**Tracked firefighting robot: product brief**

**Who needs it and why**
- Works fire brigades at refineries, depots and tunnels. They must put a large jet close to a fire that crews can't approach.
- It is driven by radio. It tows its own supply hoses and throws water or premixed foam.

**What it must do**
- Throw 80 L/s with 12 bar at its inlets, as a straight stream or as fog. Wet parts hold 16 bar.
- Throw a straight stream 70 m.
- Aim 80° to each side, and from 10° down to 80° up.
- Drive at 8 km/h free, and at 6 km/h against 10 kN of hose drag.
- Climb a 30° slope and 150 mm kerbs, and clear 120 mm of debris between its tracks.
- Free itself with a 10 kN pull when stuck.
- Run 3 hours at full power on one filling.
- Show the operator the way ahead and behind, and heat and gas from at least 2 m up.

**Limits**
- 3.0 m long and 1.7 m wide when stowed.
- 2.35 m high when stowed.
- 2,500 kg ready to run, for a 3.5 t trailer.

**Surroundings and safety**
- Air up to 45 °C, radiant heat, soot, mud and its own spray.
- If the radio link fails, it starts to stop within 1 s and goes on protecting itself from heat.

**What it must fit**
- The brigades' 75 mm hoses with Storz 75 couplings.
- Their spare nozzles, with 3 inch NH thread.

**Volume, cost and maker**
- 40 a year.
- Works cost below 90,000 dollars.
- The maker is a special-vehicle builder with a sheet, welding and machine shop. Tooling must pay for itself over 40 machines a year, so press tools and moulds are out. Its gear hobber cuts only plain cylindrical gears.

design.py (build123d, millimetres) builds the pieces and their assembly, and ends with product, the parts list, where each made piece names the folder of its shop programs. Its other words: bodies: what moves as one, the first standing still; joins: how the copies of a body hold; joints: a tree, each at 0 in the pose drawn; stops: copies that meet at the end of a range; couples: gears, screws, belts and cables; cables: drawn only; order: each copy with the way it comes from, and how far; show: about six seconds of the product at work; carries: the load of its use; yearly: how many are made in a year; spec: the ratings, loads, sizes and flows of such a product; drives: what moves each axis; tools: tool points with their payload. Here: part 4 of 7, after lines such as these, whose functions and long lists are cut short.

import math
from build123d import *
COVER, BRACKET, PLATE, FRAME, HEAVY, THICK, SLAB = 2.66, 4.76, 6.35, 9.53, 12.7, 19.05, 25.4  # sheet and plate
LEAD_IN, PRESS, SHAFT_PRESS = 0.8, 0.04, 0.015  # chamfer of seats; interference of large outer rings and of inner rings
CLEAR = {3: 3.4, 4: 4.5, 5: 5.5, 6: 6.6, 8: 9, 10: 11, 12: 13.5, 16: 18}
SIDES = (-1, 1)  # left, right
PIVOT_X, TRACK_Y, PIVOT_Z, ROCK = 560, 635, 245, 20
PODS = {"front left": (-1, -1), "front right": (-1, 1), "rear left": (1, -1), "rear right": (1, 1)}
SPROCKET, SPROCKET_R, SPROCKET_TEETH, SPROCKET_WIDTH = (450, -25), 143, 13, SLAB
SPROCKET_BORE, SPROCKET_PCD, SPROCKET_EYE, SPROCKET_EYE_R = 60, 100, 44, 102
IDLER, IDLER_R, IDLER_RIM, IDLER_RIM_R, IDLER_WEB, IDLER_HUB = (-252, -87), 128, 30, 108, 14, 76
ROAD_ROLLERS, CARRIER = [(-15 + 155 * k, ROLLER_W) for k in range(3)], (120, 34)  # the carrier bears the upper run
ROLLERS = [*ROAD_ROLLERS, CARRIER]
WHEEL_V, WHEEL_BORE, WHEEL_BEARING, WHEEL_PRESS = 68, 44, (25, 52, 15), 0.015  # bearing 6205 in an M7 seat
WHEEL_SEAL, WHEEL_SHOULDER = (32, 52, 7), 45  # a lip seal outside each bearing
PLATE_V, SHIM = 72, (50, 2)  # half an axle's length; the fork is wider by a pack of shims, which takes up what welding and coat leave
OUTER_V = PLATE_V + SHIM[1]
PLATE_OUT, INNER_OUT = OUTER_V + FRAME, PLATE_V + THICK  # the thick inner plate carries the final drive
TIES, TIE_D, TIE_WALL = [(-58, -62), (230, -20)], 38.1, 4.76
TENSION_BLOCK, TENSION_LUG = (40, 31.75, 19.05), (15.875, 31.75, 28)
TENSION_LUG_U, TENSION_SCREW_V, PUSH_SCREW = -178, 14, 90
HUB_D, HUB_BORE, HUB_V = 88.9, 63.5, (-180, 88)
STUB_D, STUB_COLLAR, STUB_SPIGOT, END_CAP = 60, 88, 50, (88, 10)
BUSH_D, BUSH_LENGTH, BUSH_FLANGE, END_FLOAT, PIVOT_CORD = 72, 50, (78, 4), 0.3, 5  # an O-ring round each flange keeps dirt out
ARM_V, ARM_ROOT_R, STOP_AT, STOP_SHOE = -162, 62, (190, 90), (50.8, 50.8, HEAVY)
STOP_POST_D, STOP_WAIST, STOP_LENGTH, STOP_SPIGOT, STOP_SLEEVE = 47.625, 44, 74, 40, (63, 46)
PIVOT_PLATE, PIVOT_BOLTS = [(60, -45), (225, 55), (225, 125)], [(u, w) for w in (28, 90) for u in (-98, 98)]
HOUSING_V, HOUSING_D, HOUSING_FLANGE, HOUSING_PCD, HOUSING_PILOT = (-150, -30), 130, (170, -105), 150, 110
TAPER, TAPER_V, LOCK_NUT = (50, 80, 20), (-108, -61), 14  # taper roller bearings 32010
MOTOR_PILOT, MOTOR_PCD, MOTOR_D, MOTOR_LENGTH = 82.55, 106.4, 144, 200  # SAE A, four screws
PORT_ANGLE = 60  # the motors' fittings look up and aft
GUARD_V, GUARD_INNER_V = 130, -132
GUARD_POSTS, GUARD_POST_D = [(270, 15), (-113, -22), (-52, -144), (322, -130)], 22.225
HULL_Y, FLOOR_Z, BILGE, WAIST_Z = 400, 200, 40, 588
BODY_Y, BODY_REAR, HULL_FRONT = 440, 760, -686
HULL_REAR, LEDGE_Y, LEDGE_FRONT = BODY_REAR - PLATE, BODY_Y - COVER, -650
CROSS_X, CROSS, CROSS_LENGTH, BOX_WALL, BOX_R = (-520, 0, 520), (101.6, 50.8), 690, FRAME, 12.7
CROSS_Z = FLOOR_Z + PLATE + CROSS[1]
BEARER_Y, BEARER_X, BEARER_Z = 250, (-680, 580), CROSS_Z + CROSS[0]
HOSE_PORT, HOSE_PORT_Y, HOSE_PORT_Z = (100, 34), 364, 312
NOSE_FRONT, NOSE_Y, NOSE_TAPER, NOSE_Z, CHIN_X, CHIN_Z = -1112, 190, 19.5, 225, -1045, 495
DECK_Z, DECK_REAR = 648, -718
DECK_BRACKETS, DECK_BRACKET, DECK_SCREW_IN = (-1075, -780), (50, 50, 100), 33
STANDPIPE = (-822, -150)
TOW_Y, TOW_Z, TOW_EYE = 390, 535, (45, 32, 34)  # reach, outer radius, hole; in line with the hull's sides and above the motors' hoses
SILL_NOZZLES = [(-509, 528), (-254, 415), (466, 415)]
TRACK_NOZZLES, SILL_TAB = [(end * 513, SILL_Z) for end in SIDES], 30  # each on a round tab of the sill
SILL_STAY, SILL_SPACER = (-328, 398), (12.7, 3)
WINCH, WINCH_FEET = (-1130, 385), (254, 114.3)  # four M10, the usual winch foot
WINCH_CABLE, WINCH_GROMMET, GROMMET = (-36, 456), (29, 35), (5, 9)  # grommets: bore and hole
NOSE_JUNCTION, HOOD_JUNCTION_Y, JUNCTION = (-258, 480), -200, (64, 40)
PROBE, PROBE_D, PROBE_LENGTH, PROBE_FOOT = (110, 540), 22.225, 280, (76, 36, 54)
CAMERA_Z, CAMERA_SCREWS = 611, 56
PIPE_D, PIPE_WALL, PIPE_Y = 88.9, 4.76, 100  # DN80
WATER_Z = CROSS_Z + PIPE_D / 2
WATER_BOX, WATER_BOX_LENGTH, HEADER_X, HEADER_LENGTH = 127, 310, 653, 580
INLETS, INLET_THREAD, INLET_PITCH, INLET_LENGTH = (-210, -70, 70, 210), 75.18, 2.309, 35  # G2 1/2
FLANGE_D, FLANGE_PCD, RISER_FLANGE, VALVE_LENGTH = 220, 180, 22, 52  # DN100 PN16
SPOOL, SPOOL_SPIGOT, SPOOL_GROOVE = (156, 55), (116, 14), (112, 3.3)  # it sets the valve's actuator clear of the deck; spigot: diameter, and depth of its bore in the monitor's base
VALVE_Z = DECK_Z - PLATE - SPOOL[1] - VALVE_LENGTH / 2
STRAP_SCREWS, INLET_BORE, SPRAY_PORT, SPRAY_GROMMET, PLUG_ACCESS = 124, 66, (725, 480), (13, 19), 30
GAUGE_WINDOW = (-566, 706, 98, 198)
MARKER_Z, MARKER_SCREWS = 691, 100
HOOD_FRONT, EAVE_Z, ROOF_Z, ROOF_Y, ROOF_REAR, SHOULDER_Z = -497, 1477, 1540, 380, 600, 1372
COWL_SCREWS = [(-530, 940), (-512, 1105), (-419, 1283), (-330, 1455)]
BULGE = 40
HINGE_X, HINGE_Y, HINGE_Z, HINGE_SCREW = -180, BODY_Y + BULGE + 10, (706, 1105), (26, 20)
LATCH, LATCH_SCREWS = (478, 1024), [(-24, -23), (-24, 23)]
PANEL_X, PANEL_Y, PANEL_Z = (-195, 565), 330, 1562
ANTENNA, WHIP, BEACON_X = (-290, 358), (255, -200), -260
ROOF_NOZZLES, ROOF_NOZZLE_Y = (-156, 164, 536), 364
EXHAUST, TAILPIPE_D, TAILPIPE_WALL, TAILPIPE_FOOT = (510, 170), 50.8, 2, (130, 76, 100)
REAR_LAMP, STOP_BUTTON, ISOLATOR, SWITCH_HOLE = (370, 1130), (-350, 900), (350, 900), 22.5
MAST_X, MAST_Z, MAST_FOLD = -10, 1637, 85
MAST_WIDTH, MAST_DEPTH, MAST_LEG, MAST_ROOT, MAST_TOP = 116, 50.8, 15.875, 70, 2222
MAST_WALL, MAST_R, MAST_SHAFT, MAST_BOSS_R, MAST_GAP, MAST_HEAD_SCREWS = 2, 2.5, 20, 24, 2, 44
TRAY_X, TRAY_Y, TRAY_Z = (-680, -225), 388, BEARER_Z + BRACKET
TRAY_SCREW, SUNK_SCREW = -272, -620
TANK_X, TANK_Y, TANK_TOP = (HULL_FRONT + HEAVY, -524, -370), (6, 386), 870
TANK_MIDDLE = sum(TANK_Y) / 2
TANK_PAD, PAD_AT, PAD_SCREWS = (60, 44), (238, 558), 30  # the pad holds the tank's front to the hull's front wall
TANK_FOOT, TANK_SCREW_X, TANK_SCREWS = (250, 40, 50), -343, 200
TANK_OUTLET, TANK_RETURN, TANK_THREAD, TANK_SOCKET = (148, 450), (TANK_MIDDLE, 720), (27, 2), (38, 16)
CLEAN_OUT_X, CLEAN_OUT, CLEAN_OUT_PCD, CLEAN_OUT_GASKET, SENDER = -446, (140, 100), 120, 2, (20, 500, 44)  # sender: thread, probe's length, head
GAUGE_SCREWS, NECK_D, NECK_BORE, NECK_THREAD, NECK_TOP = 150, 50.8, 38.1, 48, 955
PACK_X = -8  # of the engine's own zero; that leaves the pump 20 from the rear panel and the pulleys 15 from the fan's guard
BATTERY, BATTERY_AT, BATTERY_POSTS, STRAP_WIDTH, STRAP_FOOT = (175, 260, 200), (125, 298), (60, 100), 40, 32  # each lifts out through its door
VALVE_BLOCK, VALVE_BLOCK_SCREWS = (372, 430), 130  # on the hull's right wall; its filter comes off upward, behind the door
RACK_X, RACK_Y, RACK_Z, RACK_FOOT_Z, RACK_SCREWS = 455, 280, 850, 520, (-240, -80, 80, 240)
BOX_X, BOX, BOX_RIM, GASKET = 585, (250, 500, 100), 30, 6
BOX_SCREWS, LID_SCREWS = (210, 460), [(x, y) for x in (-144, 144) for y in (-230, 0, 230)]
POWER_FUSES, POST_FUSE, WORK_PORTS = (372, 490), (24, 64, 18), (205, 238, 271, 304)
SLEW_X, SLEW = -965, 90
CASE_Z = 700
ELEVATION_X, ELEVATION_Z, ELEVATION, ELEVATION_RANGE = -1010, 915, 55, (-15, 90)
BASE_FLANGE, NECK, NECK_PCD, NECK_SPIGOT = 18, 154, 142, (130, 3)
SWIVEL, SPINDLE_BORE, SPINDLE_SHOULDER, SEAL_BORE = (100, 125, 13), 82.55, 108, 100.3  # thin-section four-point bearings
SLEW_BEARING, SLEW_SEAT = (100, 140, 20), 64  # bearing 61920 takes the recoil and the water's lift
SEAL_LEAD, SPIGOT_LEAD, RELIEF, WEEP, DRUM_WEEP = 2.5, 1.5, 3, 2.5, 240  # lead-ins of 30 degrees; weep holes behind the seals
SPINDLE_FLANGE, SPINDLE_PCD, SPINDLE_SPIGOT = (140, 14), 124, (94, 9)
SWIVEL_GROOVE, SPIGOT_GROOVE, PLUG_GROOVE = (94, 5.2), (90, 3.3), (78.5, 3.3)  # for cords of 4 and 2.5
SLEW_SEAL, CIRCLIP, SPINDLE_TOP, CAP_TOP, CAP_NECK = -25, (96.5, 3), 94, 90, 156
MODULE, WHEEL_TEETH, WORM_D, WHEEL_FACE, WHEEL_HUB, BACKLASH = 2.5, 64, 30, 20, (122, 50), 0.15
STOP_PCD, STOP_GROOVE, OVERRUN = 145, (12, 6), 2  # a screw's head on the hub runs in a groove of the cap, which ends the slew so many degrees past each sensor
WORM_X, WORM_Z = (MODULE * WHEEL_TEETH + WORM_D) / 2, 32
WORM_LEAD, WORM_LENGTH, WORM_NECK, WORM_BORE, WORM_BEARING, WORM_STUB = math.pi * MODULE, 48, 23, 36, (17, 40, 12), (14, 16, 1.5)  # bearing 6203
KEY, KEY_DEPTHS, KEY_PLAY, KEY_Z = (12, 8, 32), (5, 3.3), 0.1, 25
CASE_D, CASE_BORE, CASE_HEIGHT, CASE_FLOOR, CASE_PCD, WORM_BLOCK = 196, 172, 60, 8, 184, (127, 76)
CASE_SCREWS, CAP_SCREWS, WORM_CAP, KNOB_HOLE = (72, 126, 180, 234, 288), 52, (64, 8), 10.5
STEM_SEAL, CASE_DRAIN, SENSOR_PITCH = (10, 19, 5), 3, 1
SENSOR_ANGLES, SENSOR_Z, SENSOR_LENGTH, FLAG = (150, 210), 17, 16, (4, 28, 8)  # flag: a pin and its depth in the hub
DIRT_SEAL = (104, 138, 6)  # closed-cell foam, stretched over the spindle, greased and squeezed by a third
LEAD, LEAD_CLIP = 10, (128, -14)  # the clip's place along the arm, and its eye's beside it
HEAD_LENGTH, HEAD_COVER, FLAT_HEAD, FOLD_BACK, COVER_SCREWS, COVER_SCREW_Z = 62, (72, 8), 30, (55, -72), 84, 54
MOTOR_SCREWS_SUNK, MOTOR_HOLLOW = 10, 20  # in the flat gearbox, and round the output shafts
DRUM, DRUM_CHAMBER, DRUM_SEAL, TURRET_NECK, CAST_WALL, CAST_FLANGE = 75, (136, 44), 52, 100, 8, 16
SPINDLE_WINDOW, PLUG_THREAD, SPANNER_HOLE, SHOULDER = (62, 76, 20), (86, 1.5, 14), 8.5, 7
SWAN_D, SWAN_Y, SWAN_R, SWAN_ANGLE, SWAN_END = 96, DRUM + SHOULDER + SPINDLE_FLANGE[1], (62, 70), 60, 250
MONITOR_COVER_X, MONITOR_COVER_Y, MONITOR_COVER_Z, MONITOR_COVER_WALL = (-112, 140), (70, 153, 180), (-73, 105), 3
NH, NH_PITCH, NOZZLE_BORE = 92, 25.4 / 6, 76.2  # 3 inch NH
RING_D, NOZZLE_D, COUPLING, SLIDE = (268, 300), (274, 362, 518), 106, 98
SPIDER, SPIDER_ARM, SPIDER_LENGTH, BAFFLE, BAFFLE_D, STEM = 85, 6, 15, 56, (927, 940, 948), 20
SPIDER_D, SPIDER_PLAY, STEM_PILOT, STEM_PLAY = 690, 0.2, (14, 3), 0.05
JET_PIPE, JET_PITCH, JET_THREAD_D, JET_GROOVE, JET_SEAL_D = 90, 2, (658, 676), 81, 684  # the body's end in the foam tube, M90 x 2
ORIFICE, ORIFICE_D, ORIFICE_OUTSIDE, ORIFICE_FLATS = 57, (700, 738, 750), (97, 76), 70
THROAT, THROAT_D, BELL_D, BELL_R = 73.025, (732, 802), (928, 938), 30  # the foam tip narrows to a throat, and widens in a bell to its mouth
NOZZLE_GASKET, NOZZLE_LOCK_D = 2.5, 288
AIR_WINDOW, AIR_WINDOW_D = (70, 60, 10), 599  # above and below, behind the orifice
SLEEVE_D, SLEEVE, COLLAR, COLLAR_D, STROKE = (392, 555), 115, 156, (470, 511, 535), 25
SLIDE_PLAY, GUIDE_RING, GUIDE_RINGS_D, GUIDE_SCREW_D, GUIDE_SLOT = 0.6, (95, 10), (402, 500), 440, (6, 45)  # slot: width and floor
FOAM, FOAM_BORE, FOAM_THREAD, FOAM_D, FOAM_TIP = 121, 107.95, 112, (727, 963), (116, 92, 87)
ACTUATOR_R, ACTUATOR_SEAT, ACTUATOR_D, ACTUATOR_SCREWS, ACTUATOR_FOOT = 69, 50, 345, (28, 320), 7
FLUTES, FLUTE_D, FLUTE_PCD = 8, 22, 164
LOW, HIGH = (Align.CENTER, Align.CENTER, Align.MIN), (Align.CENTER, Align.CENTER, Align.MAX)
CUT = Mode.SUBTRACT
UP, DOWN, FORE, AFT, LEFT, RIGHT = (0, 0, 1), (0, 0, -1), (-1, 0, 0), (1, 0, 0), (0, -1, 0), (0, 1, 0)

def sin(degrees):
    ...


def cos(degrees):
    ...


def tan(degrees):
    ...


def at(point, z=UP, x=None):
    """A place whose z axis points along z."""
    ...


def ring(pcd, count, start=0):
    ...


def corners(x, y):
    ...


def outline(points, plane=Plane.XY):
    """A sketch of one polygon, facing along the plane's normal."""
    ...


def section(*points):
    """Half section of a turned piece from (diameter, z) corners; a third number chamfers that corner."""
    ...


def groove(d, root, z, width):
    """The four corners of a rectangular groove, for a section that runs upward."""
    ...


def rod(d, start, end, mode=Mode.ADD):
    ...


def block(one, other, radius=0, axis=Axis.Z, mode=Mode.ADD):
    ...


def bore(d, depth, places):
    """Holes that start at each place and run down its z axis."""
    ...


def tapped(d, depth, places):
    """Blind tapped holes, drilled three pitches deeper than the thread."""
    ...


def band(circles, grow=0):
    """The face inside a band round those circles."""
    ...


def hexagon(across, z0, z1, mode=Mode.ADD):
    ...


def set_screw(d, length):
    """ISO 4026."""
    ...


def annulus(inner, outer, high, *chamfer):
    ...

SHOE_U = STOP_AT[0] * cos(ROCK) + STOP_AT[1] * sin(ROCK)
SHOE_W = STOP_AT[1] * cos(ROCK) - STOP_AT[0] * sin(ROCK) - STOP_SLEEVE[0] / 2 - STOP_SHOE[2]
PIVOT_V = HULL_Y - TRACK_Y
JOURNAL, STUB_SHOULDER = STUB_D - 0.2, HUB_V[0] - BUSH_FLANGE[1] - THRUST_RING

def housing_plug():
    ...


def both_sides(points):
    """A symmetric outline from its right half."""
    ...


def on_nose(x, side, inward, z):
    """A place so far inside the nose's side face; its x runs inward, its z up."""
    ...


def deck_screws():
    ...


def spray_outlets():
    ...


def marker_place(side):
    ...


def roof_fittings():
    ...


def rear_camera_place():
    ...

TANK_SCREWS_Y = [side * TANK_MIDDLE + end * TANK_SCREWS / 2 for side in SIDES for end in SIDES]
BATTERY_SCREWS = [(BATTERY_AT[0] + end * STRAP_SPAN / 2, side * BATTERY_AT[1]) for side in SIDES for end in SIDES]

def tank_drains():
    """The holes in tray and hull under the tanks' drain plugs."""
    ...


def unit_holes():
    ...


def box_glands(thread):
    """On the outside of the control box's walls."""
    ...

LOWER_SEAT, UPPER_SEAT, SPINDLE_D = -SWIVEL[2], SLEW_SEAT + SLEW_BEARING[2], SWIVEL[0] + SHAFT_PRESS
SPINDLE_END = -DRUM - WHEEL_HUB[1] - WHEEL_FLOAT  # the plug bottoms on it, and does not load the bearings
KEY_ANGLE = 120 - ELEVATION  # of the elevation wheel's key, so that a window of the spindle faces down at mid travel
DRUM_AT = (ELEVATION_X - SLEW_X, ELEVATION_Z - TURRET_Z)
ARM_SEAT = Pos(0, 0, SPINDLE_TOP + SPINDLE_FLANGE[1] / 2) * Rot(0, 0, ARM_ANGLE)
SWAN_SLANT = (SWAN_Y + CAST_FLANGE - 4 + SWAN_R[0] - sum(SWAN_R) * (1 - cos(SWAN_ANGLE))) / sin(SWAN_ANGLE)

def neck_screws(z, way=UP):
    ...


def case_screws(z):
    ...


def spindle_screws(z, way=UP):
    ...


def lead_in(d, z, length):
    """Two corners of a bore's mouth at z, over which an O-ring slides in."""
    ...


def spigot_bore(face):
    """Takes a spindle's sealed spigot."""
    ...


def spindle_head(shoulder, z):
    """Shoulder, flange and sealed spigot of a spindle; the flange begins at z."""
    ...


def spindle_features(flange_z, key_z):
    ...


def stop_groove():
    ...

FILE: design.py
def make_slew_cap():
    low, rim, seat = WHEEL_HUB[1], CASE_HEIGHT + 8, SLEW_BEARING[1] - PRESS
    with BuildPart() as part:
        revolve(section((seat + 2, low, 0.5), (CASE_BORE - 0.1, low, 1), (CASE_BORE - 0.1, CASE_HEIGHT), (CASE_D, CASE_HEIGHT), (CASE_D, rim, 1), (CAP_NECK, rim),
                        (CAP_NECK, CAP_TOP, 3), (SPINDLE_SHOULDER + 1, CAP_TOP), (SPINDLE_SHOULDER + 1, UPPER_SEAT + 1), (seat - 10, UPPER_SEAT + 1), (seat - 10, UPPER_SEAT),
                        (seat, UPPER_SEAT), (seat, SLEW_SEAT), (seat + 2, SLEW_SEAT - 2)), Axis.Z)
        bore(CLEAR[6], rim - CASE_HEIGHT, case_screws(rim))
        extrude(Pos(0, 0, low) * stop_groove(), STOP_GROOVE[1], UP, mode=CUT)
    return part.part


def make_dirt_seal():
    return annulus(*DIRT_SEAL)


def turret_body(stock=0):
    """The turret's outside, about its foot, parted at y = 0; stock lies on the drum's ends."""
    (x, z), flange, end = DRUM_AT, SPINDLE_FLANGE[0], DRUM + NECK_SPIGOT[1] + stock
    with BuildPart() as part:
        revolve(section((0, 0), (flange, 0), (flange, CAST_FLANGE - 1), (TURRET_NECK + 8, CAST_FLANGE), (TURRET_NECK, CAST_FLANGE + 5), (TURRET_NECK, z), (0, z)), Axis.Z)
        with Locations((0, 0, z)):
            Sphere(TURRET_NECK / 2)
        revolve(Pos(x, 0, z) * Rot(90, 0, 0) * section((0, -end), (NECK, -end), (NECK + 5, 0), (NECK, end), (0, end)), Axis((x, 0, z), RIGHT))
        fillet(part.edges().filter_by(GeomType.BSPLINE), 5)
    return part.part


def turret_core(prints=0):
    (x, z), (chamber, half), neck, end = DRUM_AT, DRUM_CHAMBER, TURRET_NECK - 2 * CAST_WALL, DRUM + NECK_SPIGOT[1] + prints
    way, tip = SEAL_BORE - 6, SEAL_BORE - 6 - prints / 8
    with BuildPart() as part:
        rod(neck, (0, 0, -prints), (0, 0, z))
        with Locations((0, 0, z)):
            Sphere(neck / 2)
        half_section = [(0, end), (tip, end), (way, DRUM + NECK_SPIGOT[1] - 1), (way, half + 2), (chamber - 4, half, 6)]
        revolve(Pos(x, 0, z) * Rot(90, 0, 0) * section(*half_section, (chamber, 0), *[(p[0], -p[1], *p[2:]) for p in half_section[::-1]]), Axis((x, 0, z), RIGHT))
    return part.part


def make_turret():
    """The spindle comes from the right, so the left seal land has a lead-in at its inner end too."""
    (x, z), (spigot, proud) = DRUM_AT, NECK_SPIGOT
    left, right = at((x, -DRUM - proud, z), LEFT), at((x, DRUM + proud, z), RIGHT)
    seat, shoulder, land = SWIVEL[1] - PRESS, LOWER_SEAT - proud, DRUM_CHAMBER[1] + 2 - DRUM - proud
    with BuildPart() as part:
        add(turret_body())
        add(turret_core(1), mode=CUT)
        for end, inner in ((left, lead_in(SEAL_BORE, land - 1, SEAL_LEAD + 1)[::-1]), (right, [(SEAL_BORE, land - 1)])):
            revolve(end * section((0, 0), (seat + 2 * LEAD_IN, 0), (seat, -LEAD_IN), (seat, shoulder), (SWIVEL[1] - 8, shoulder), (SWIVEL[1] - 8, shoulder - RELIEF),
                                  *lead_in(SEAL_BORE, shoulder - RELIEF, -SEAL_LEAD), *inner, (0, land - 1)), Axis(end), mode=CUT)
        weep = Vector(cos(DRUM_WEEP), 0, sin(DRUM_WEEP))
        bore(WEEP, 24, [at(Vector(x, side * (DRUM + LOWER_SEAT - RELIEF / 2), z) + weep * (NECK / 2 + 2), tuple(weep), RIGHT) for side in SIDES])
        with BuildSketch(Plane(left)):
            Circle(NECK / 2 + 5)
            Circle((spigot - 0.1) / 2, mode=CUT)
        extrude(amount=-proud, mode=CUT)
        tapped(6, 14, [left * place for place in neck_screws(-proud)])
        spigot_bore(at((0, 0, 0), DOWN))
        bore(6, CAST_FLANGE, spindle_screws(0, DOWN))
    return part.part


def make_elevation_spindle():
    """z is the robot's y; the two windows face along x."""
    d, end, (thread, _, depth) = SPINDLE_D, SPINDLE_END, PLUG_THREAD
    seals = [p for side in SIDES for p in groove(d, SWIVEL_GROOVE[0], side * DRUM_SEAL, SWIVEL_GROOVE[1])]
    with BuildPart() as part:
        revolve(section((SPINDLE_BORE, end + depth + 4, 1), (thread + 0.6, end + depth + 4), (thread + 0.6, end + depth), (thread, end + depth), (thread, end, 0.5), (d, end, 1),
                        *seals, *spindle_head(DRUM, DRUM + SHOULDER)), Axis.Z)
        with BuildSketch(Plane.YZ):
            RectangleRounded(*SPINDLE_WINDOW)
        extrude(amount=d, both=True, mode=CUT)
        spindle_features(DRUM + SHOULDER, -DRUM - KEY_Z)
    return part.part


def make_spindle_plug():
    """Closes the elevation spindle and retains its wheel; a face spanner turns it."""
    (thread, _, depth), (root, width), pilot = PLUG_THREAD, PLUG_GROOVE, SPINDLE_BORE - 0.15
    with BuildPart() as part:
        revolve(section((0, -depth - 18), (pilot, -depth - 18, 1), *groove(pilot, root, -depth - 11, width), (pilot, 1 - depth - 1.3), (thread, 1 - depth), (thread, -4),
                        (thread - 3, -4), (thread - 3, 0), (SPINDLE_SHOULDER + 2, 0), (SPINDLE_SHOULDER + 2, 8, 1), (0, 8)), Axis.Z)
        bore(SPANNER_HOLE, 10, [Pos(x, y, 8) for x, y in ring(56, 2)])
    return part.part


def make_case_lid():
    with BuildPart() as part:
        Cylinder(CASE_D / 2, PLATE, align=LOW)
        bore(CLEAR[6], PLATE, case_screws(PLATE))
    return part.part


def swan_path(before=0, after=0):
    """From the elevation spindle round to the centre line; x is the barrel's axis."""
    with BuildLine() as path:
        start = Line((0, SWAN_Y - before), (0, SWAN_Y + CAST_FLANGE - 4))
        over = JernArc(start @ 1, start % 1, SWAN_R[0], -90 - SWAN_ANGLE)
        slant = Line(over @ 1, over @ 1 + (over % 1) * SWAN_SLANT)
        back = JernArc(slant @ 1, slant % 1, SWAN_R[1], SWAN_ANGLE)
        Line(back @ 1, (SWAN_END + after, 0))
    return path.wire()


def swan_pipe(d, before=0, after=0):
    return Solid.sweep(Face(Wire.make_circle(d / 2, Plane((0, SWAN_Y - before, 0), UP, RIGHT))), swan_path(before, after))


def swan_body():
    flange = SPINDLE_FLANGE[0]
    with BuildPart() as part:
        add(swan_pipe(SWAN_D, -2))
        revolve(Pos(0, SWAN_Y, 0) * Rot(-90, 0, 0) * section((0, 0), (flange, 0), (flange, CAST_FLANGE - 3), (SWAN_D + 10, CAST_FLANGE), (SWAN_D - 10, CAST_FLANGE + 6), (0, CAST_FLANGE + 6)), Axis.Y)
        fillet([e for e in part.edges().filter_by(GeomType.BSPLINE) if abs(e.center().Y - SWAN_Y - CAST_FLANGE) < 6], 4)
    return part.part


def make_swan_neck():
    face = at((0, SWAN_Y, 0), LEFT)
    with BuildPart() as part:
        add(swan_body())
        add(swan_pipe(SWAN_D - 2 * CAST_WALL, 1, 1), mode=CUT)
        spigot_bore(face)
        bore(6, CAST_FLANGE, [face * place for place in spindle_screws(0)])
    return part.part


def make_outlet_ring():
    collar, end = RING_D
    with BuildPart() as part:
        revolve(section((SWAN_D - 2 * CAST_WALL, SWAN_END), (SWAN_D, SWAN_END), (SWAN_D, collar, 0.5), (NH - 6, collar), (NH - 6, collar + 8), (NH, collar + 8), (NH, end, 2),
                        (NOZZLE_BORE, end), (NOZZLE_BORE, SWAN_END + 10)), Axis.Z)
    return part.part


GASKET_SEAT_D = RING_D[1] + 0.8 * NOZZLE_GASKET  # the coupling's gasket is squeezed against the body


def actuator_screws(up):
    return [at((ACTUATOR_SEAT + up, side * ACTUATOR_SCREWS[0] / 2, ACTUATOR_SCREWS[1]), AFT) for side in SIDES]


def make_nozzle_body():
    """The sleeve rides on two guide rings, and a slot keeps it from turning. A pipe leads the water on past the air windows."""
    (start, step, end), (relief, spigot), slide = NOZZLE_D, JET_THREAD_D, SLIDE - SLIDE_PLAY
    rear, front = (groove(slide, GUIDE_RING[0], d, GUIDE_RING[1] + 0.2) for d in GUIDE_RINGS_D)
    with BuildPart() as part:
        revolve(section((NH, start, 0.5), (COUPLING, start, 1), (COUPLING, step, 1), (slide, step), *rear, *groove(slide, SLIDE - 4, end - 45, SPIGOT_GROOVE[1]), *front, (slide, end, 1),
                        (JET_PIPE, end), *groove(JET_PIPE, JET_PIPE - 3, relief - JET_PITCH, 2 * JET_PITCH), (JET_PIPE, spigot, 1.5), (SPIDER, spigot),
                        *groove(SPIDER, JET_GROOVE, JET_SEAL_D, SPIGOT_GROOVE[1]), (SPIDER, SPIDER_D, 0.5), (NOZZLE_BORE, SPIDER_D),
                        (NOZZLE_BORE, GASKET_SEAT_D), (NH + 1, GASKET_SEAT_D), (NH + 1, RING_D[1] - 4), (NH, RING_D[1] - 4)), Axis.Z)
        block((ACTUATOR_SEAT, -COUPLING, ACTUATOR_SCREWS[1] - ACTUATOR_FOOT), (COUPLING, COUPLING, step), mode=CUT)
        with BuildSketch(Plane((GUIDE_SLOT[1], 0, GUIDE_SCREW_D - STROKE / 2), UP, AFT)):
            SlotCenterToCenter(STROKE + 2, GUIDE_SLOT[0])
        extrude(amount=10, mode=CUT)
        tapped(4, 8, actuator_screws(0))
        bore(6, (COUPLING - NH) / 2 + 1, [at((-COUPLING / 2, 0, NOZZLE_LOCK_D), FORE)])
    return part.part


def make_guide_ring():
    """A strip that is wrapped into its groove; its ends stand 2 apart."""
    with BuildPart() as part:
        add(annulus(GUIDE_RING[0], SLIDE - 0.1, GUIDE_RING[1]))
        block((-SLIDE, -1, 0), (0, 1, GUIDE_RING[1]), mode=CUT)
    return part.part


def make_guide_screw():
    """ISO 4028; its dog point stays clear of the slot's floor, and thread locker holds it."""
    with BuildPart() as part:
        add(set_screw(8, 8))
        rod(5.5, (0, 0, -8), (0, 0, -12))
    return part.part


def spider_windows():
    with BuildSketch() as windows:
        Circle(NOZZLE_BORE / 2)
        Circle(STEM / 2, mode=CUT)
        with PolarLocations(SPIDER / 4, 3):
            Rectangle(SPIDER / 2, SPIDER_ARM, mode=CUT)
        fillet(windows.vertices(), 4.5)
    return windows.sketch


def make_spider():
    """Its rim lies flush with the bore and its hub with the baffle's stem."""
    with BuildPart() as part:
        Cylinder(SPIDER / 2, SPIDER_LENGTH, align=LOW)
        Hole(CLEAR[10] / 2)
        bore(STEM_PILOT[0], STEM_PILOT[1] + 0.5, [Pos(0, 0, SPIDER_LENGTH)])
        extrude(spider_windows(), amount=SPIDER_LENGTH, mode=CUT)
    return part.part


def make_orifice():
    """It forms the jet round the baffle's stem, and clamps the spider on the body's end; thread locker holds it."""
    (start, spigot), (shoulder, land, end), (outer, nose) = JET_THREAD_D, ORIFICE_D, ORIFICE_OUTSIDE
    seat, socket, mouth = SPIDER_D + SPIDER_LENGTH, SPIDER + SPIDER_PLAY, spigot + JET_PITCH
    with BuildPart() as part:
        revolve(section((JET_PIPE, start, 0.5), *groove(JET_PIPE, JET_PIPE + 0.6, spigot, 2 * JET_PITCH)[:3], (socket + 2 * SPIGOT_LEAD * tan(30), mouth), (socket, mouth + SPIGOT_LEAD),
                        (socket, seat), (NOZZLE_BORE, seat), (ORIFICE, land), (ORIFICE, end), (nose, end, 1), (nose, land), (outer, shoulder), (outer, start, 1)), Axis.Z)
        for side in SIDES:
            block((-nose, side * ORIFICE_FLATS / 2, land), (nose, side * nose, end), mode=CUT)
    return part.part


def make_baffle():
    """Its head stands in the foam tip's mouth and spreads the jet into a cone; it passes through the orifice on its way in."""
    start, (neck, head, end) = SPIDER_D + SPIDER_LENGTH, BAFFLE_D
    pilot, foot = STEM_PILOT[0] - STEM_PLAY, start - STEM_PILOT[1]
    with BuildPart() as part:
        revolve(section((0, foot), (pilot, foot, 0.5), (pilot, start), (STEM, start), (STEM, neck), (BAFFLE, head), (BAFFLE, end, 1), (0, end)), Axis.Z)
        tapped(10, 25, [at((0, 0, foot), DOWN)])
    return part.part


def make_sleeve():
    """It carries the foam tube, and slides the foam tip's mouth past the baffle's head."""
    (start, end), (back, face, front) = SLEEVE_D, COLLAR_D
    with BuildPart() as part:
        revolve(section((SLIDE, start, 1.5), (SLEEVE, start, 2), (SLEEVE, back), (COLLAR, back, 3), (COLLAR, face, 6), (FOAM + 4, face), (FOAM + 4, front, 1), (FOAM_THREAD - 3, front),
                        (FOAM_THREAD - 3, front + 4), (FOAM_THREAD, front + 4), (FOAM_THREAD, end, 1), (SLIDE, end, 1)), Axis.Z)
        bore(CLEAR[5], face - back, [Pos(ACTUATOR_R, 0, face)])
        bore(8, (SLEEVE - SLIDE) / 2 + 1, [at((SLEEVE / 2, 0, GUIDE_SCREW_D), AFT)])
        with Locations((0, 0, back + 20)):
            with PolarLocations(FLUTE_PCD / 2, FLUTES, 180 / FLUTES):
                Cylinder(FLUTE_D / 2, 44, mode=CUT)
    return part.part


def make_foam_tube():
    start, end = COLLAR_D[2], FOAM_D[0]
    socket = lambda z, way: [(FOAM_THREAD, z, 0.5), (FOAM_THREAD, z + way * 22), (FOAM_THREAD + 0.6, z + way * 22), (FOAM_THREAD + 0.6, z + way * 26), (FOAM_BORE, z + way * 26)]
    with BuildPart() as part:
        revolve(section((FOAM, start, 0.5), (FOAM, end, 1), *socket(end, -1), *socket(start, 1)[::-1]), Axis.Z)
        with BuildSketch(Plane((0, 0, AIR_WINDOW_D), UP, AFT)):
            RectangleRounded(*AIR_WINDOW)
        extrude(amount=FOAM, both=True, mode=CUT)
    return part.part


def make_foam_tip():
    """Forward, its bell gathers the baffle's cone into a straight stream; drawn back, its mouth lies behind the head and frees the cone as fog."""
    (start, end), (root, tip, inner) = FOAM_D, FOAM_TIP
    with BuildPart() as part:
        revolve(section((FOAM_BORE - 4, start - 20), (FOAM_THREAD, start - 20, 1), (FOAM_THREAD, start - 4), (FOAM_THREAD - 3, start - 4), (FOAM_THREAD - 3, start), (root, start),
                        (tip, end, 0.5), (inner, end, 0.5), (inner, BELL_D[1]), (THROAT, BELL_D[0]), (THROAT, THROAT_D[1]), (FOAM_BORE - 4, THROAT_D[0])), Axis.Z)
        fillet(part.edges().filter_by(GeomType.CIRCLE).filter_by_position(Axis.Z, BELL_D[1] - 1, BELL_D[1] + 1), BELL_R)
    return part.part


def make_actuator():
    """In the nozzle's frame; its motor stands out from the barrel."""
    seat, d = ACTUATOR_SEAT, ACTUATOR_D
    with BuildPart() as part:
        block((seat, -19, d - 31), (seat + 4, 19, d + 16), 3, Axis.X)
        block((seat, -9, d - 18), (seat + 26, 9, d + 16))
        rod(20, (ACTUATOR_R, 0, d - 18), (ACTUATOR_R, 0, d + 85))
        rod(44, (seat + 26, 0, d), (seat + 88, 0, d))
        rod(14, (seat + 62, 0, d - 20), (seat + 62, 0, d - 130))
        rod(12.1, (ACTUATOR_R, 0, d + 23), (ACTUATOR_R, 0, d + 85), CUT)
        bore(CLEAR[4], 4, actuator_screws(4))
    return part.part


def make_actuator_rod():
    with BuildPart() as part:
        rod(12, (0, 0, ACTUATOR_D + 23 + STROKE), (0, 0, COLLAR_D[0]))
        tapped(5, 12, [Pos(0, 0, COLLAR_D[0])])
    return part.part


def motor_face(high):
    """Screw holes and the hollow for the output shaft, for a gear head on the end of the worm block."""
    bore(CLEAR[5], high, [Pos(x, y, high) for x, y in ring(CAP_SCREWS, 4, 45)])
    rod(26.1, (0, 0, 0), (0, 0, MOTOR_HOLLOW), CUT)


def make_slew_motor():
    """z runs on from the worm; the motor lies toward -x."""
    with BuildPart() as part:
        rod(WORM_CAP[0], (0, 0, 0), (0, 0, HEAD_LENGTH))
        block((-60, -24, 30), (0, 24, 60))
        body = Pos(-126, 0, 30) * Solid.make_box(172, 108, 80, Plane((-86, -54, 0)))
        body = body.fillet(50, body.edges().filter_by(Axis.Z))
        add(body.fillet(16, body.faces().sort_by(Axis.Z)[-1].edges()))
        rod(26, (-118, 0, 108), (-118, 0, 114))
        motor_face(HEAD_LENGTH)
    return part.part


def make_elevation_motor():
    """A flat gearbox; the motor stands beside the worm block."""
    with BuildPart() as part:
        extrude(band([(0, 0, 31), (*FOLD_BACK, 32)]), amount=FLAT_HEAD)
        rod(62, (*FOLD_BACK, 0), (*FOLD_BACK, -110))
        rod(50, (*FOLD_BACK, -110), (*FOLD_BACK, -126))
        motor_face(FLAT_HEAD)
        bore(9.5, MOTOR_SCREWS_SUNK, [Pos(x, y, FLAT_HEAD) for x, y in ring(CAP_SCREWS, 4, 45)])
    return part.part


def make_gear_motor_shaft():
    """Hollow, with a flat."""
    stub, _, flat = WORM_STUB
    with BuildPart() as part:
        with BuildSketch(Plane.XY.offset(3)):
            Circle(13)
            Circle(stub / 2, mode=CUT)
            with Locations((stub / 2 - flat + 2, 0)):
                Rectangle(3.96, stub)
        extrude(amount=MOTOR_HOLLOW - 3)
    return part.part


def make_knob():
    """Winds the worm by hand."""
    with BuildPart() as part:
        revolve(section((0, -12), (8, -12), (8, 0), (STEM_SEAL[0], 0, 0.5), (STEM_SEAL[0], 58), (24, 60), (28, 76), (0, 76)), Axis.Z)
        with Locations((0, 0, 78)):
            Cylinder(32, 12)
            with PolarLocations(36, 6):
                Cylinder(12, 12, mode=CUT)
    return part.part


def make_limit_sensor():
    with BuildPart() as part:
        revolve(section((0, -SENSOR_LENGTH), (8, -SENSOR_LENGTH), (8, 4), (6, 4), (6, 5), (0, 5)), Axis.Z)
    return part.part


def make_grease_nipple():
    with BuildPart() as part:
        revolve(section((0, -7), (8, -7), (8, 0), (4.6, 0), (4.6, 5), (6.5, 6), (6.5, 8), (4, 9), (0, 9)), Axis.Z)
        hexagon(9, 0, 3)
    return part.part


def make_circlip():
    inner, thick = CIRCLIP
    with BuildPart() as part:
        with BuildSketch():
            Circle(inner / 2 + 7)
            Circle(inner / 2, mode=CUT)
            Rectangle(inner, 8, align=(Align.MIN, Align.CENTER), mode=CUT)
            with PolarLocations(inner / 2 + 3.5, 2, -9, 36):
                Circle(1.75, mode=CUT)
        extrude(amount=thick)
    return part.part


def make_key():
    with BuildPart() as part:
        with BuildSketch():
            SlotOverall(KEY[2], KEY[0])
        extrude(amount=KEY[1])
    return part.part


def cover_body(wall, past):
    """The monitor cover's outside, or with a wall the room inside it, about the elevation axis."""
    (front, back), (inner, edge, crown), (low, high) = MONITOR_COVER_X, MONITOR_COVER_Y, MONITOR_COVER_Z
    front, back, high, edge, crown = front + wall, back - wall, high - wall, edge - wall, crown - wall
    with BuildPart() as part:
        with BuildSketch(Plane.XY.offset(low - past)):
            with BuildLine():
                ThreePointArc((front, -edge), ((front + back) / 2, -crown), (back, -edge))
                Polyline((back, -edge), (back, past - inner), (front, past - inner), (front, -edge))
            make_face()
        extrude(amount=high - low + past, dir=UP)
        with BuildSketch(Plane.XZ) as flank:
            add(outline([(front - 1, low - past - 1), (back + 1, low - past - 1), (back + 1, high + 1), (front - 1, high + 1)]))
            fillet(flank.vertices().group_by(Axis.Y)[-1].sort_by(Axis.X)[0], 62 - wall)
            fillet(flank.vertices().group_by(Axis.Y)[-1].sort_by(Axis.X)[-1], 14 - wall)
        extrude(amount=crown + 1, mode=Mode.INTERSECT)
    return part.part

def make_monitor_cover():
    back, wall = MONITOR_COVER_X[1], MONITOR_COVER_WALL
    screws = [at((back, -DRUM - COVER_SCREW_Z, side * COVER_SCREWS / 2), AFT) for side in SIDES]
    with BuildPart() as part:
        add(cover_body(0, 0))
        add(cover_body(wall, 2), mode=CUT)
        with Locations(*screws):
            Cylinder(7, back - WORM_BLOCK[0], align=HIGH)
        bore(CLEAR[5], back - WORM_BLOCK[0], screws)
        with BuildSketch(Plane.XY.offset(MONITOR_COVER_Z[1])):  # it slides off sideways, past the knob's stem
            SlotCenterPoint((WORM_X, -MONITOR_COVER_Y[0]), (WORM_X, -DRUM - WORM_Z), 12)
        extrude(amount=-wall, mode=CUT)
    return part.part


# ================================================================ where the copies stand
HERE = [Location()]
BARREL_WAY = (-cos(ELEVATION), 0, sin(ELEVATION))
ELEVATION_AT = (ELEVATION_X, 0, ELEVATION_Z)
NOZZLE = at(ELEVATION_AT, BARREL_WAY, (sin(ELEVATION), 0, cos(ELEVATION)))
CASES = [at((SLEW_X, 0, CASE_Z), UP, FORE), at((ELEVATION_X, -DRUM, ELEVATION_Z), LEFT, AFT)]
WORM_WHEELS = [CASES[0], CASES[1] * Rot(0, 0, KEY_ANGLE)]
WORM_AXES = [CASES[0] * at((WORM_X, 0, WORM_Z), RIGHT), CASES[1] * at((WORM_X, 0, WORM_Z), LEFT)]
WORMS = [WORM_AXES[0], WORM_AXES[1] * Rot(0, 0, KEY_ANGLE * WHEEL_TEETH)]
MOTOR_ENDS = [axis * Pos(0, 0, WORM_BLOCK[1]) for axis in WORM_AXES]
KNOB_ENDS = [axis * at((0, 0, -WORM_BLOCK[1]), DOWN) for axis in WORM_AXES]
SPINDLE = at(ELEVATION_AT, RIGHT, (cos(KEY_ANGLE), 0, sin(KEY_ANGLE)))
SWIVELS = [CASES[0] * Pos(0, 0, LOWER_SEAT), SPINDLE * Pos(0, 0, DRUM + LOWER_SEAT), SPINDLE * Pos(0, 0, -DRUM)]
FLANGE_STUDS = [Pos(SLEW_X, 0, VALVE_Z - VALVE_LENGTH / 2) * place for place in PolarLocations(FLANGE_PCD / 2, 8, 22.5).local_locations]
WORM_SEATS = [axis * at((0, 0, end * (WORM_BLOCK[1] - WORM_BEARING[2])), (0, 0, end)) for axis in WORM_AXES for end in SIDES]
MAST = at((MAST_X, 0, MAST_Z), LEFT)
ARM = CASES[0] * ARM_SEAT
CLIP = ARM * Pos(LEAD_CLIP[0], 0, HEAVY / 2)
MAST_MOTOR = at((MAST_X, MAST_DEPTH / 2 + MAST_GAP + PLATE, MAST_Z), RIGHT)
HINGES = [Pos(HINGE_X, side * HINGE_Y, z) * Rot(90 + 90 * side, 0, 0) for side in SIDES for z in HINGE_Z]
LATCHES = [at((LATCH[0], side * (BODY_Y + BULGE + COVER), LATCH[1]), (0, side, 0)) for side in SIDES]
LAMPS = [marker_place(side) for side in SIDES] + [at((BODY_REAR, side * REAR_LAMP[0], REAR_LAMP[1]), AFT, UP) for side in SIDES]
CAMERAS = [at((NOSE_FRONT, 0, CAMERA_Z), FORE), rear_camera_place()]
GAUGES = [at((GAUGE_WINDOW[0], side * TANK_Y[1], GAUGE_WINDOW[1]), (0, side, 0), UP) for side in SIDES]
TANKS = [Pos(0, side * TANK_MIDDLE, TRAY_Z) for side in SIDES]
CONTROL = Pos(BOX_X, 0, RACK_Z)
JUNCTIONS = [at((HULL_FRONT - PLATE, *NOSE_JUNCTION), FORE, UP), at((MAST_X, HOOD_JUNCTION_Y, PANEL_Z - COVER - FRAME), DOWN)]
FUSE_BOX = at((POWER_FUSES[0], PLATE - HULL_Y, POWER_FUSES[1]), RIGHT)
BLOCK = at((VALVE_BLOCK[0], HULL_Y - PLATE, VALVE_BLOCK[1]), LEFT)
PACK = Pos(PACK_X, 0, 0)
POST_Y, POST_Z, (FRONT_POST, REAR_POST) = BATTERY_AT[1] + BATTERY_POSTS[0], TRAY_Z + BATTERY[2], (BATTERY_AT[0] + end * BATTERY_POSTS[1] for end in SIDES)
TANK_OUTLETS, TANK_RETURNS = ([at((TANK_X[2], side * y, z), AFT, UP) for side in SIDES] for y, z in (TANK_OUTLET, TANK_RETURN))
TANK_DRAINS = [at((x, y, TRAY_Z), DOWN) for x, y, _ in tank_drains()]
TANK_PADS = [at((TANK_X[0], side * PAD_AT[0], PAD_AT[1]), FORE, UP) for side in SIDES]
CLEAN_OUTS = [Pos(CLEAN_OUT_X, side * TANK_MIDDLE, TANK_TOP) for side in SIDES]
TANK_COVERS = [place * Pos(0, 0, HEAVY + 0.85 * CLEAN_OUT_GASKET) for place in CLEAN_OUTS]  # they squeeze their gaskets
TAILPIPE_SEAT = at((*EXHAUST, PANEL_Z), UP, RIGHT)
AXLES = [*ROLLERS, IDLER]
STRAPS = [at((x, side * PIPE_Y, CROSS_Z), UP, RIGHT) for x in CROSS_X[::2] for side in SIDES]
SPRAY_SOURCE = Pos(HEADER_X, 0, WATER_Z + WATER_BOX / 2)
# The elbows' tails point toward their hoses.
SILL_SPRAYS = [at((x, side * BODY_Y, z), (0, side, 0), UP if z < SPRAY_PORT[1] else DOWN) for side in SIDES for x, z in SILL_NOZZLES]
TRACK_SPRAYS = [at((x, side * BODY_Y, z), (0, side, 0), UP) for side in SIDES for x, z in TRACK_NOZZLES]
ROOF_SPRAYS = [at((x, side * ROOF_NOZZLE_Y, ROOF_Z), UP, FORE if x == ROOF_NOZZLES[-1] else AFT) for side in SIDES for x in ROOF_NOZZLES]
HEAD_SPRAY = at((*STANDPIPE, DECK_Z), UP, RIGHT)


def on_pods(*points):
    """Places (u, v, w, way) on each pod; z points outward, or inward for a way of -1."""
    return [at((sx * (PIVOT_X + u), sy * (TRACK_Y + v), PIVOT_Z + w), (0, sy * way, 0), (sx, 0, 0)) for sx, sy in PODS.values() for u, v, w, way in points]


def upright(v, u=0, w=0):
    """For flat pieces of a pod: x toward the sprocket and y up."""
    return [at((sx * (PIVOT_X + u), sy * (TRACK_Y + v), PIVOT_Z + w), (0, -sx, 0), (sx, 0, 0)) for sx, sy in PODS.values()]


def turned_drives(v, way=1):
    """On the sprockets' axes, turned with the motors' fittings."""
    return [at(place.position, (0, sy * way, 0), (-cos(PORT_ANGLE), 0, -sin(PORT_ANGLE))) for place, (_, sy) in zip(on_drive(v), PODS.values())]


def both_ends(spots, v):
    return on_pods(*[(u, way * v, w, way) for u, w in spots for way in SIDES])


def on_plates(spots, z=0):
    """So far off the outer faces of both side plates."""
    return on_pods(*[(u, way * (v + z), w, way) for u, w in spots for way, v in zip(SIDES, (INNER_OUT, PLATE_OUT))])


def on_drive(v, way=1, spots=((0, 0),)):
    return on_pods(*[(SPROCKET[0] + u, v, SPROCKET[1] + w, way) for u, w in spots])


def each(places, spots, z=0):
    return [place * Pos(x, y, z) for place in places for x, y in spots]


def pair(distance):
    return [(-distance / 2, 0), (distance / 2, 0)]


def on_sides(y, spots):
    """Places (x, z) on both sides of the robot, facing outward."""
    return [at((x, side * y, z), (0, side, 0)) for side in SIDES for x, z in spots]


def push_screws(u):
    return [place * at((u - IDLER[0], 0, TENSION_SCREW_V), AFT) for place in on_plates([IDLER])]


def wheel_way(n, sx):
    """The side from which a pod's n-th wheel and its shims slide into the fork."""
    return [*[DOWN] * len(ROAD_ROLLERS), UP, (-sx, 0, 0)][n]


def axle_shims():
    return [at((sx * (PIVOT_X + u), sy * (TRACK_Y + PLATE_V), PIVOT_Z + w), (0, sy, 0), -Vector(wheel_way(n, sx))) for sx, sy in PODS.values() for n, (u, w) in enumerate(AXLES)]


def pod_guards(hand):
    return [Pos(sx * PIVOT_X, sy * TRACK_Y, PIVOT_Z) * Rot(0, 0, 90 - 90 * sx) for sx, sy in PODS.values() if sx * sy == hand]


def knees():
    """On both faces of the outer cross members."""
    return [at((x + face * (CROSS[0] + HEAVY) / 2, 0, 0), (side, 0, 0), (0, side, 0)) for x in CROSS_X[::2] for face in SIDES for side in SIDES]


def gland_nuts(thread):
    return [CONTROL * place * at((0, 0, -COVER), DOWN) for place in box_glands(thread)]


def nose_sides():
    return [Plane(on_nose(NOSE_FRONT, side, PLATE / 2, 0).position, (cos(NOSE_TAPER), side * sin(NOSE_TAPER), 0), (side * sin(NOSE_TAPER), -cos(NOSE_TAPER), 0)).location for side in SIDES]


def nuts_behind(hosts, size, places, depth=COVER):
    """Weld nuts so far behind those places, shared out among the pieces that carry them."""
    return [(hosts[k * len(hosts) // len(places)], size, place * at((0, 0, -depth), DOWN)) for k, place in enumerate(places)]


def nut_places(size):
    return [place for _, its, place in NUTS if its == size]


def hinge_screws(way):
    return [(HINGE_X + way * HINGE_SCREW[0], z + end * HINGE_SCREW[1]) for z in HINGE_Z for end in SIDES]


DOORS, BULGES, TANK_FRONTS, TANK_BACKS = ("Door-1", "Door-2"), ("Hood bulge-1", "Hood bulge right-1"), ("Tank front-1", "Tank front right-1"), ("Tank back-1", "Tank back right-1")
NUTS = [
    *nuts_behind([f"Deck bracket-{k}" for k in (1, 3, 2, 4)], "M10", deck_screws(), 2 * PLATE),
    *nuts_behind(["Sill-1", "Sill right-1"], "M10x1", on_sides(BODY_Y, SILL_NOZZLES + TRACK_NOZZLES)),
    *nuts_behind(["Tank tray-1"], "M8", [Pos(TANK_SCREW_X, y, TRAY_Z) for y in TANK_SCREWS_Y], BRACKET),
    *nuts_behind(["Battery shelf-1"], "M8", [Pos(x, y, TRAY_Z) for x, y in BATTERY_SCREWS], BRACKET),
    *nuts_behind(TANK_FRONTS, "M10", each(GAUGES, pair(GAUGE_SCREWS))),
    *nuts_behind(["Control rack-1"], "M8", [at((HULL_REAR, y, RACK_FOOT_Z + 25), AFT) for y in RACK_SCREWS], BRACKET),
    *nuts_behind(["Control rack-1"], "M6", each([CONTROL], corners(*BOX_SCREWS)), BRACKET),
    *nuts_behind(["Control box-1"], "M4", each([CONTROL], unit_holes()), 0),
    *nuts_behind(["Control box-1"], "M5", [CONTROL * at((x, y, BOX[2]), DOWN) for x, y in LID_SCREWS], 0),
    *nuts_behind(["Step end-1", "Step end right-1", "Rear panel-1", "Rear panel-1"], "M4", each(LAMPS, pair(MARKER_SCREWS))),
    *nuts_behind(["Rear panel-1"], "M4", each(CAMERAS[1:], pair(CAMERA_SCREWS))),
    *nuts_behind(["Hood side-1", "Hood side-2"], "M6", on_sides(BODY_Y, COWL_SCREWS)),
    *nuts_behind(BULGES, "M5", on_sides(BODY_Y + BULGE, hinge_screws(-1))),
    *nuts_behind(DOORS, "M5", on_sides(BODY_Y + BULGE + COVER, hinge_screws(1))),
    *nuts_behind(DOORS, "M5", each(LATCHES, LATCH_SCREWS)),
    *nuts_behind(["Roof-1"], "M10x1", [Pos(x, y, ROOF_Z) for x, y in roof_fittings()]),
    *nuts_behind(["Roof panel-1"], "M10x1", [Pos(*WHIP, PANEL_Z)]),
    *nuts_behind(["Roof panel-1"], "M6", each([TAILPIPE_SEAT], pair(TAILPIPE_FOOT[2]))),
]
PLACES = {
    # hull
    "Hull tub": HERE,
    "Front wall": HERE,
    "Rear wall": HERE,
    "Cross member": [at((x, 0, CROSS_Z - CROSS[1] / 2), LEFT) for x in CROSS_X],
    "Bearer": [at((0, side * BEARER_Y, BEARER_Z - CROSS[0] / 2), AFT) for side in SIDES],
    "Nose side": nose_sides(),
    "Nose front": HERE,
    "Deck bracket": [on_nose(x, side, PLATE, DECK_Z - PLATE) for side in SIDES for x in DECK_BRACKETS],
    "Sill": HERE,
    "Sill right": HERE,
    "Sill bulge": HERE,
    "Sill bulge right": HERE,
    "Sill spacer": on_sides(HULL_Y, [SILL_STAY]),
    "Sill screw": on_sides(BODY_Y, [SILL_STAY]),
    "Tow eye": [at((BODY_REAR, side * TOW_Y, TOW_Z), LEFT) for side in SIDES],
    "Deck": HERE,
    "Deck screw": deck_screws(),
    "Weld nut M4": nut_places("M4"),
    "Weld nut M5": nut_places("M5"),
    "Weld nut M6": nut_places("M6"),
    "Weld nut M8": nut_places("M8"),
    "Weld nut M10": nut_places("M10"),
    "Weld nut M10x1": nut_places("M10x1"),
    "Winch grommet": [at((CHIN_X, *WINCH_CABLE), FORE)],
    "Probe grommet": [at((NOSE_FRONT, *PROBE), FORE)],
    "Spray grommet": on_sides(HULL_Y, [SPRAY_PORT]),
    "Port grommet": [at((x, side * HOSE_PORT_Y, HOSE_PORT_Z), AFT) for x in (HULL_FRONT - PLATE, HULL_REAR) for side in SIDES],
    "Winch": [Pos(WINCH[0], 0, WINCH[1])],
    "Winch drum": [Pos(WINCH[0], 0, WINCH[1])],
    "Winch screw": [at((CHIN_X + PLATE, y, WINCH[1] + z), AFT) for y, z in corners(*WINCH_FEET)],
    "Hook": [Pos(WINCH[0] - 102, 0, WINCH[1] - 13)],
    "Probe foot": [at((NOSE_FRONT, *PROBE), FORE)],
    "Probe rod": [at((NOSE_FRONT - FRAME, *PROBE), FORE)],
    "Probe screw": each([at((NOSE_FRONT, *PROBE), FORE)], pair(PROBE_FOOT[2]), FRAME),
    "Probe tip": [at((NOSE_FRONT - FRAME - PROBE_LENGTH, *PROBE), FORE)],
    # waterway
    "Header": [at((HEADER_X, 0, WATER_Z), LEFT)],
    "Water box": [at((SLEW_X, 0, WATER_Z), LEFT)],
    "Box end": [at((x, side * length / 2, WATER_Z), (0, side, 0)) for x, length in ((HEADER_X, HEADER_LENGTH), (SLEW_X, WATER_BOX_LENGTH)) for side in SIDES],
    "Water pipe": [at((SLEW_X + WATER_BOX / 2, side * PIPE_Y, WATER_Z), AFT) for side in SIDES],
    "Riser": [Pos(SLEW_X, 0, WATER_Z + WATER_BOX / 2)],
    "Riser flange": [Pos(SLEW_X, 0, VALVE_Z - VALVE_LENGTH / 2 - RISER_FLANGE)],
    "Inlet socket": [at((HEADER_X + WATER_BOX / 2, y, WATER_Z), AFT) for y in INLETS],
    "Coupling": [at((HEADER_X + WATER_BOX / 2 + INLET_LENGTH, y, WATER_Z), AFT) for y in INLETS],
    "Pipe strap": STRAPS,
    "Strap screw": each(STRAPS, pair(STRAP_SCREWS), 4),
    "Main valve": [Pos(SLEW_X, 0, VALVE_Z)],
    "Valve disc": [Pos(SLEW_X, 0, VALVE_Z)],
    "Valve spool": [Pos(SLEW_X, 0, VALVE_Z + VALVE_LENGTH / 2)],
    "Spool seal": [Pos(SLEW_X, 0, DECK_Z + SPOOL_SPIGOT[1] / 2)],
    "Drain plug": [at((x, 0, WATER_Z - WATER_BOX / 2), DOWN) for x in (HEADER_X, SLEW_X)],
    "Spray valve": [SPRAY_SOURCE],
    "Spray tap": [SPRAY_SOURCE * outlet for outlet in spray_outlets()],
    "Spray head": [HEAD_SPRAY],
    "Sill nozzle": SILL_SPRAYS,
    "Track nozzle": TRACK_SPRAYS,
    "Roof nozzle": ROOF_SPRAYS,
    "Nozzle elbow": [*SILL_SPRAYS, *TRACK_SPRAYS, *ROOF_SPRAYS, HEAD_SPRAY],
    # pivots
    "Pivot plate": upright(PIVOT_V + SLAB / 2),
    "Pivot stub": on_pods((0, 0, 0, 1)),
    "Thrust ring": on_pods((0, STUB_SHOULDER, 0, 1)),
    "Stop post": on_pods(*[(end * STOP_AT[0], PIVOT_V + SLAB, STOP_AT[1], 1) for end in SIDES]),
    "Stop sleeve": on_pods(*[(end * STOP_AT[0], ARM_V - STOP_SLEEVE[1] / 2, STOP_AT[1], 1) for end in SIDES]),
    "Pivot screw": on_pods(*[(u, PIVOT_V + SLAB, w, 1) for u, w in PIVOT_BOLTS]),
    "Pivot doubler": upright(PIVOT_V - PLATE - THICK / 2),
    "Pivot knee": knees(),
    "Pivot cap": on_pods((0, HUB_V[1] + BUSH_FLANGE[1] + END_FLOAT, 0, 1)),
    "Cap screw": on_pods((0, HUB_V[1] + BUSH_FLANGE[1] + END_FLOAT + END_CAP[1], 0, 1)),
    # pods
    "Pivot hub": on_pods((0, 0, 0, 1)),
    "Inner plate": upright(-PLATE_V - THICK / 2),
    "Outer plate": upright(OUTER_V + FRAME / 2),
    "Pod tie": on_pods(*[(u, -PLATE_V, w, 1) for u, w in TIES]),
    "Guard post": on_pods(*[(u, PLATE_OUT, w, 1) for u, w in GUARD_POSTS]),
    "Tension lug": on_plates([(TENSION_LUG_U, IDLER[1])]),
    "Stop arm": upright(ARM_V),
    "Stop shoe": each(upright(ARM_V), both_sides([(SHOE_U, SHOE_W)])[::-1]),
    "Pivot bush": on_pods((0, HUB_V[0], 0, -1), (0, HUB_V[1], 0, 1)),
    "Pivot seal": on_pods((0, HUB_V[0] - BUSH_FLANGE[1] / 2, 0, -1), (0, HUB_V[1] + (BUSH_FLANGE[1] + END_FLOAT) / 2, 0, 1)),
    "Hub nipple": [place * at((HUB_D / 2, 0, HUB_V[0] + BUSH_LENGTH + 20), AFT) for place in on_pods((0, 0, 0, 1))],
    "Road roller": on_pods(*[(u, 0, w, 1) for u, w in ROLLERS]),
    "Idler": on_pods((IDLER[0], 0, IDLER[1], 1)),
    "Axle": on_pods(*[(u, 0, w, 1) for u, w in AXLES]),
    "Wheel bearing inner": both_ends(AXLES, WHEEL_SHOULDER),
    "Wheel bearing outer": both_ends(AXLES, WHEEL_SHOULDER),
    "Wheel seal": both_ends(AXLES, WHEEL_V - WHEEL_SEAL[2]),
    "Axle collar": both_ends(AXLES, WHEEL_SHOULDER + WHEEL_BEARING[2]),
    "Axle shim": axle_shims(),
    "Axle screw": on_plates(ROLLERS),
    "Tension block": on_plates([IDLER]),
    "Idler screw": on_plates([IDLER], TENSION_BLOCK[2]),
    "Push screw": push_screws(IDLER[0] + TENSION_BLOCK[0] / 2 + PUSH_SCREW),
    "Lock nut": push_screws(TENSION_LUG_U + TENSION_LUG[0] / 2),
    "Drive housing": turned_drives(0),
    "Housing screw": on_drive(HOUSING_FLANGE[1], -1, ring(HOUSING_PCD, 6)),
    "Housing plug": [housing * housing_plug() for housing in turned_drives(0)],
    "Taper cup": on_pods((SPROCKET[0], TAPER_V[0] + TAPER[2], SPROCKET[1], -1), (SPROCKET[0], TAPER_V[1], SPROCKET[1], 1)),
    "Taper cone": on_pods((SPROCKET[0], TAPER_V[0] + TAPER[2], SPROCKET[1], -1), (SPROCKET[0], TAPER_V[1], SPROCKET[1], 1)),
    "Shaft seal": on_drive(HOUSING_V[1] - 10),
    "Drive shaft": on_drive(0),
    "Shaft nut": on_drive(TAPER_V[0], -1),
    "Shaft plug": on_drive(-1),
    "Sprocket": upright(0, *SPROCKET),
    "Sprocket screw": on_drive(SPROCKET_WIDTH / 2, 1, ring(SPROCKET_PCD, 6)),
    "Track motor": turned_drives(HOUSING_V[0], -1),
    "Track motor shaft": on_drive(HOUSING_V[0], -1),
    "Motor screw": each(turned_drives(HOUSING_V[0], -1), ring(MOTOR_PCD, 4, 45), 16),
    "Track": upright(0),
    "Guard": pod_guards(1),
    "Guard b": pod_guards(-1),
    "Guard panel": upright(GUARD_V - 1.5 * COVER),
    "Guard screw": on_pods(*[(u, GUARD_V - COVER, w, 1) for u, w in GUARD_POSTS]),
    # power plant
    "Tank tray": [Pos(0, 0, BEARER_Z)],
    "Battery shelf": [Pos(0, 0, BEARER_Z)],
    "Sunk screw": [Pos(SUNK_SCREW, side * BEARER_Y, TRAY_Z) for side in SIDES],
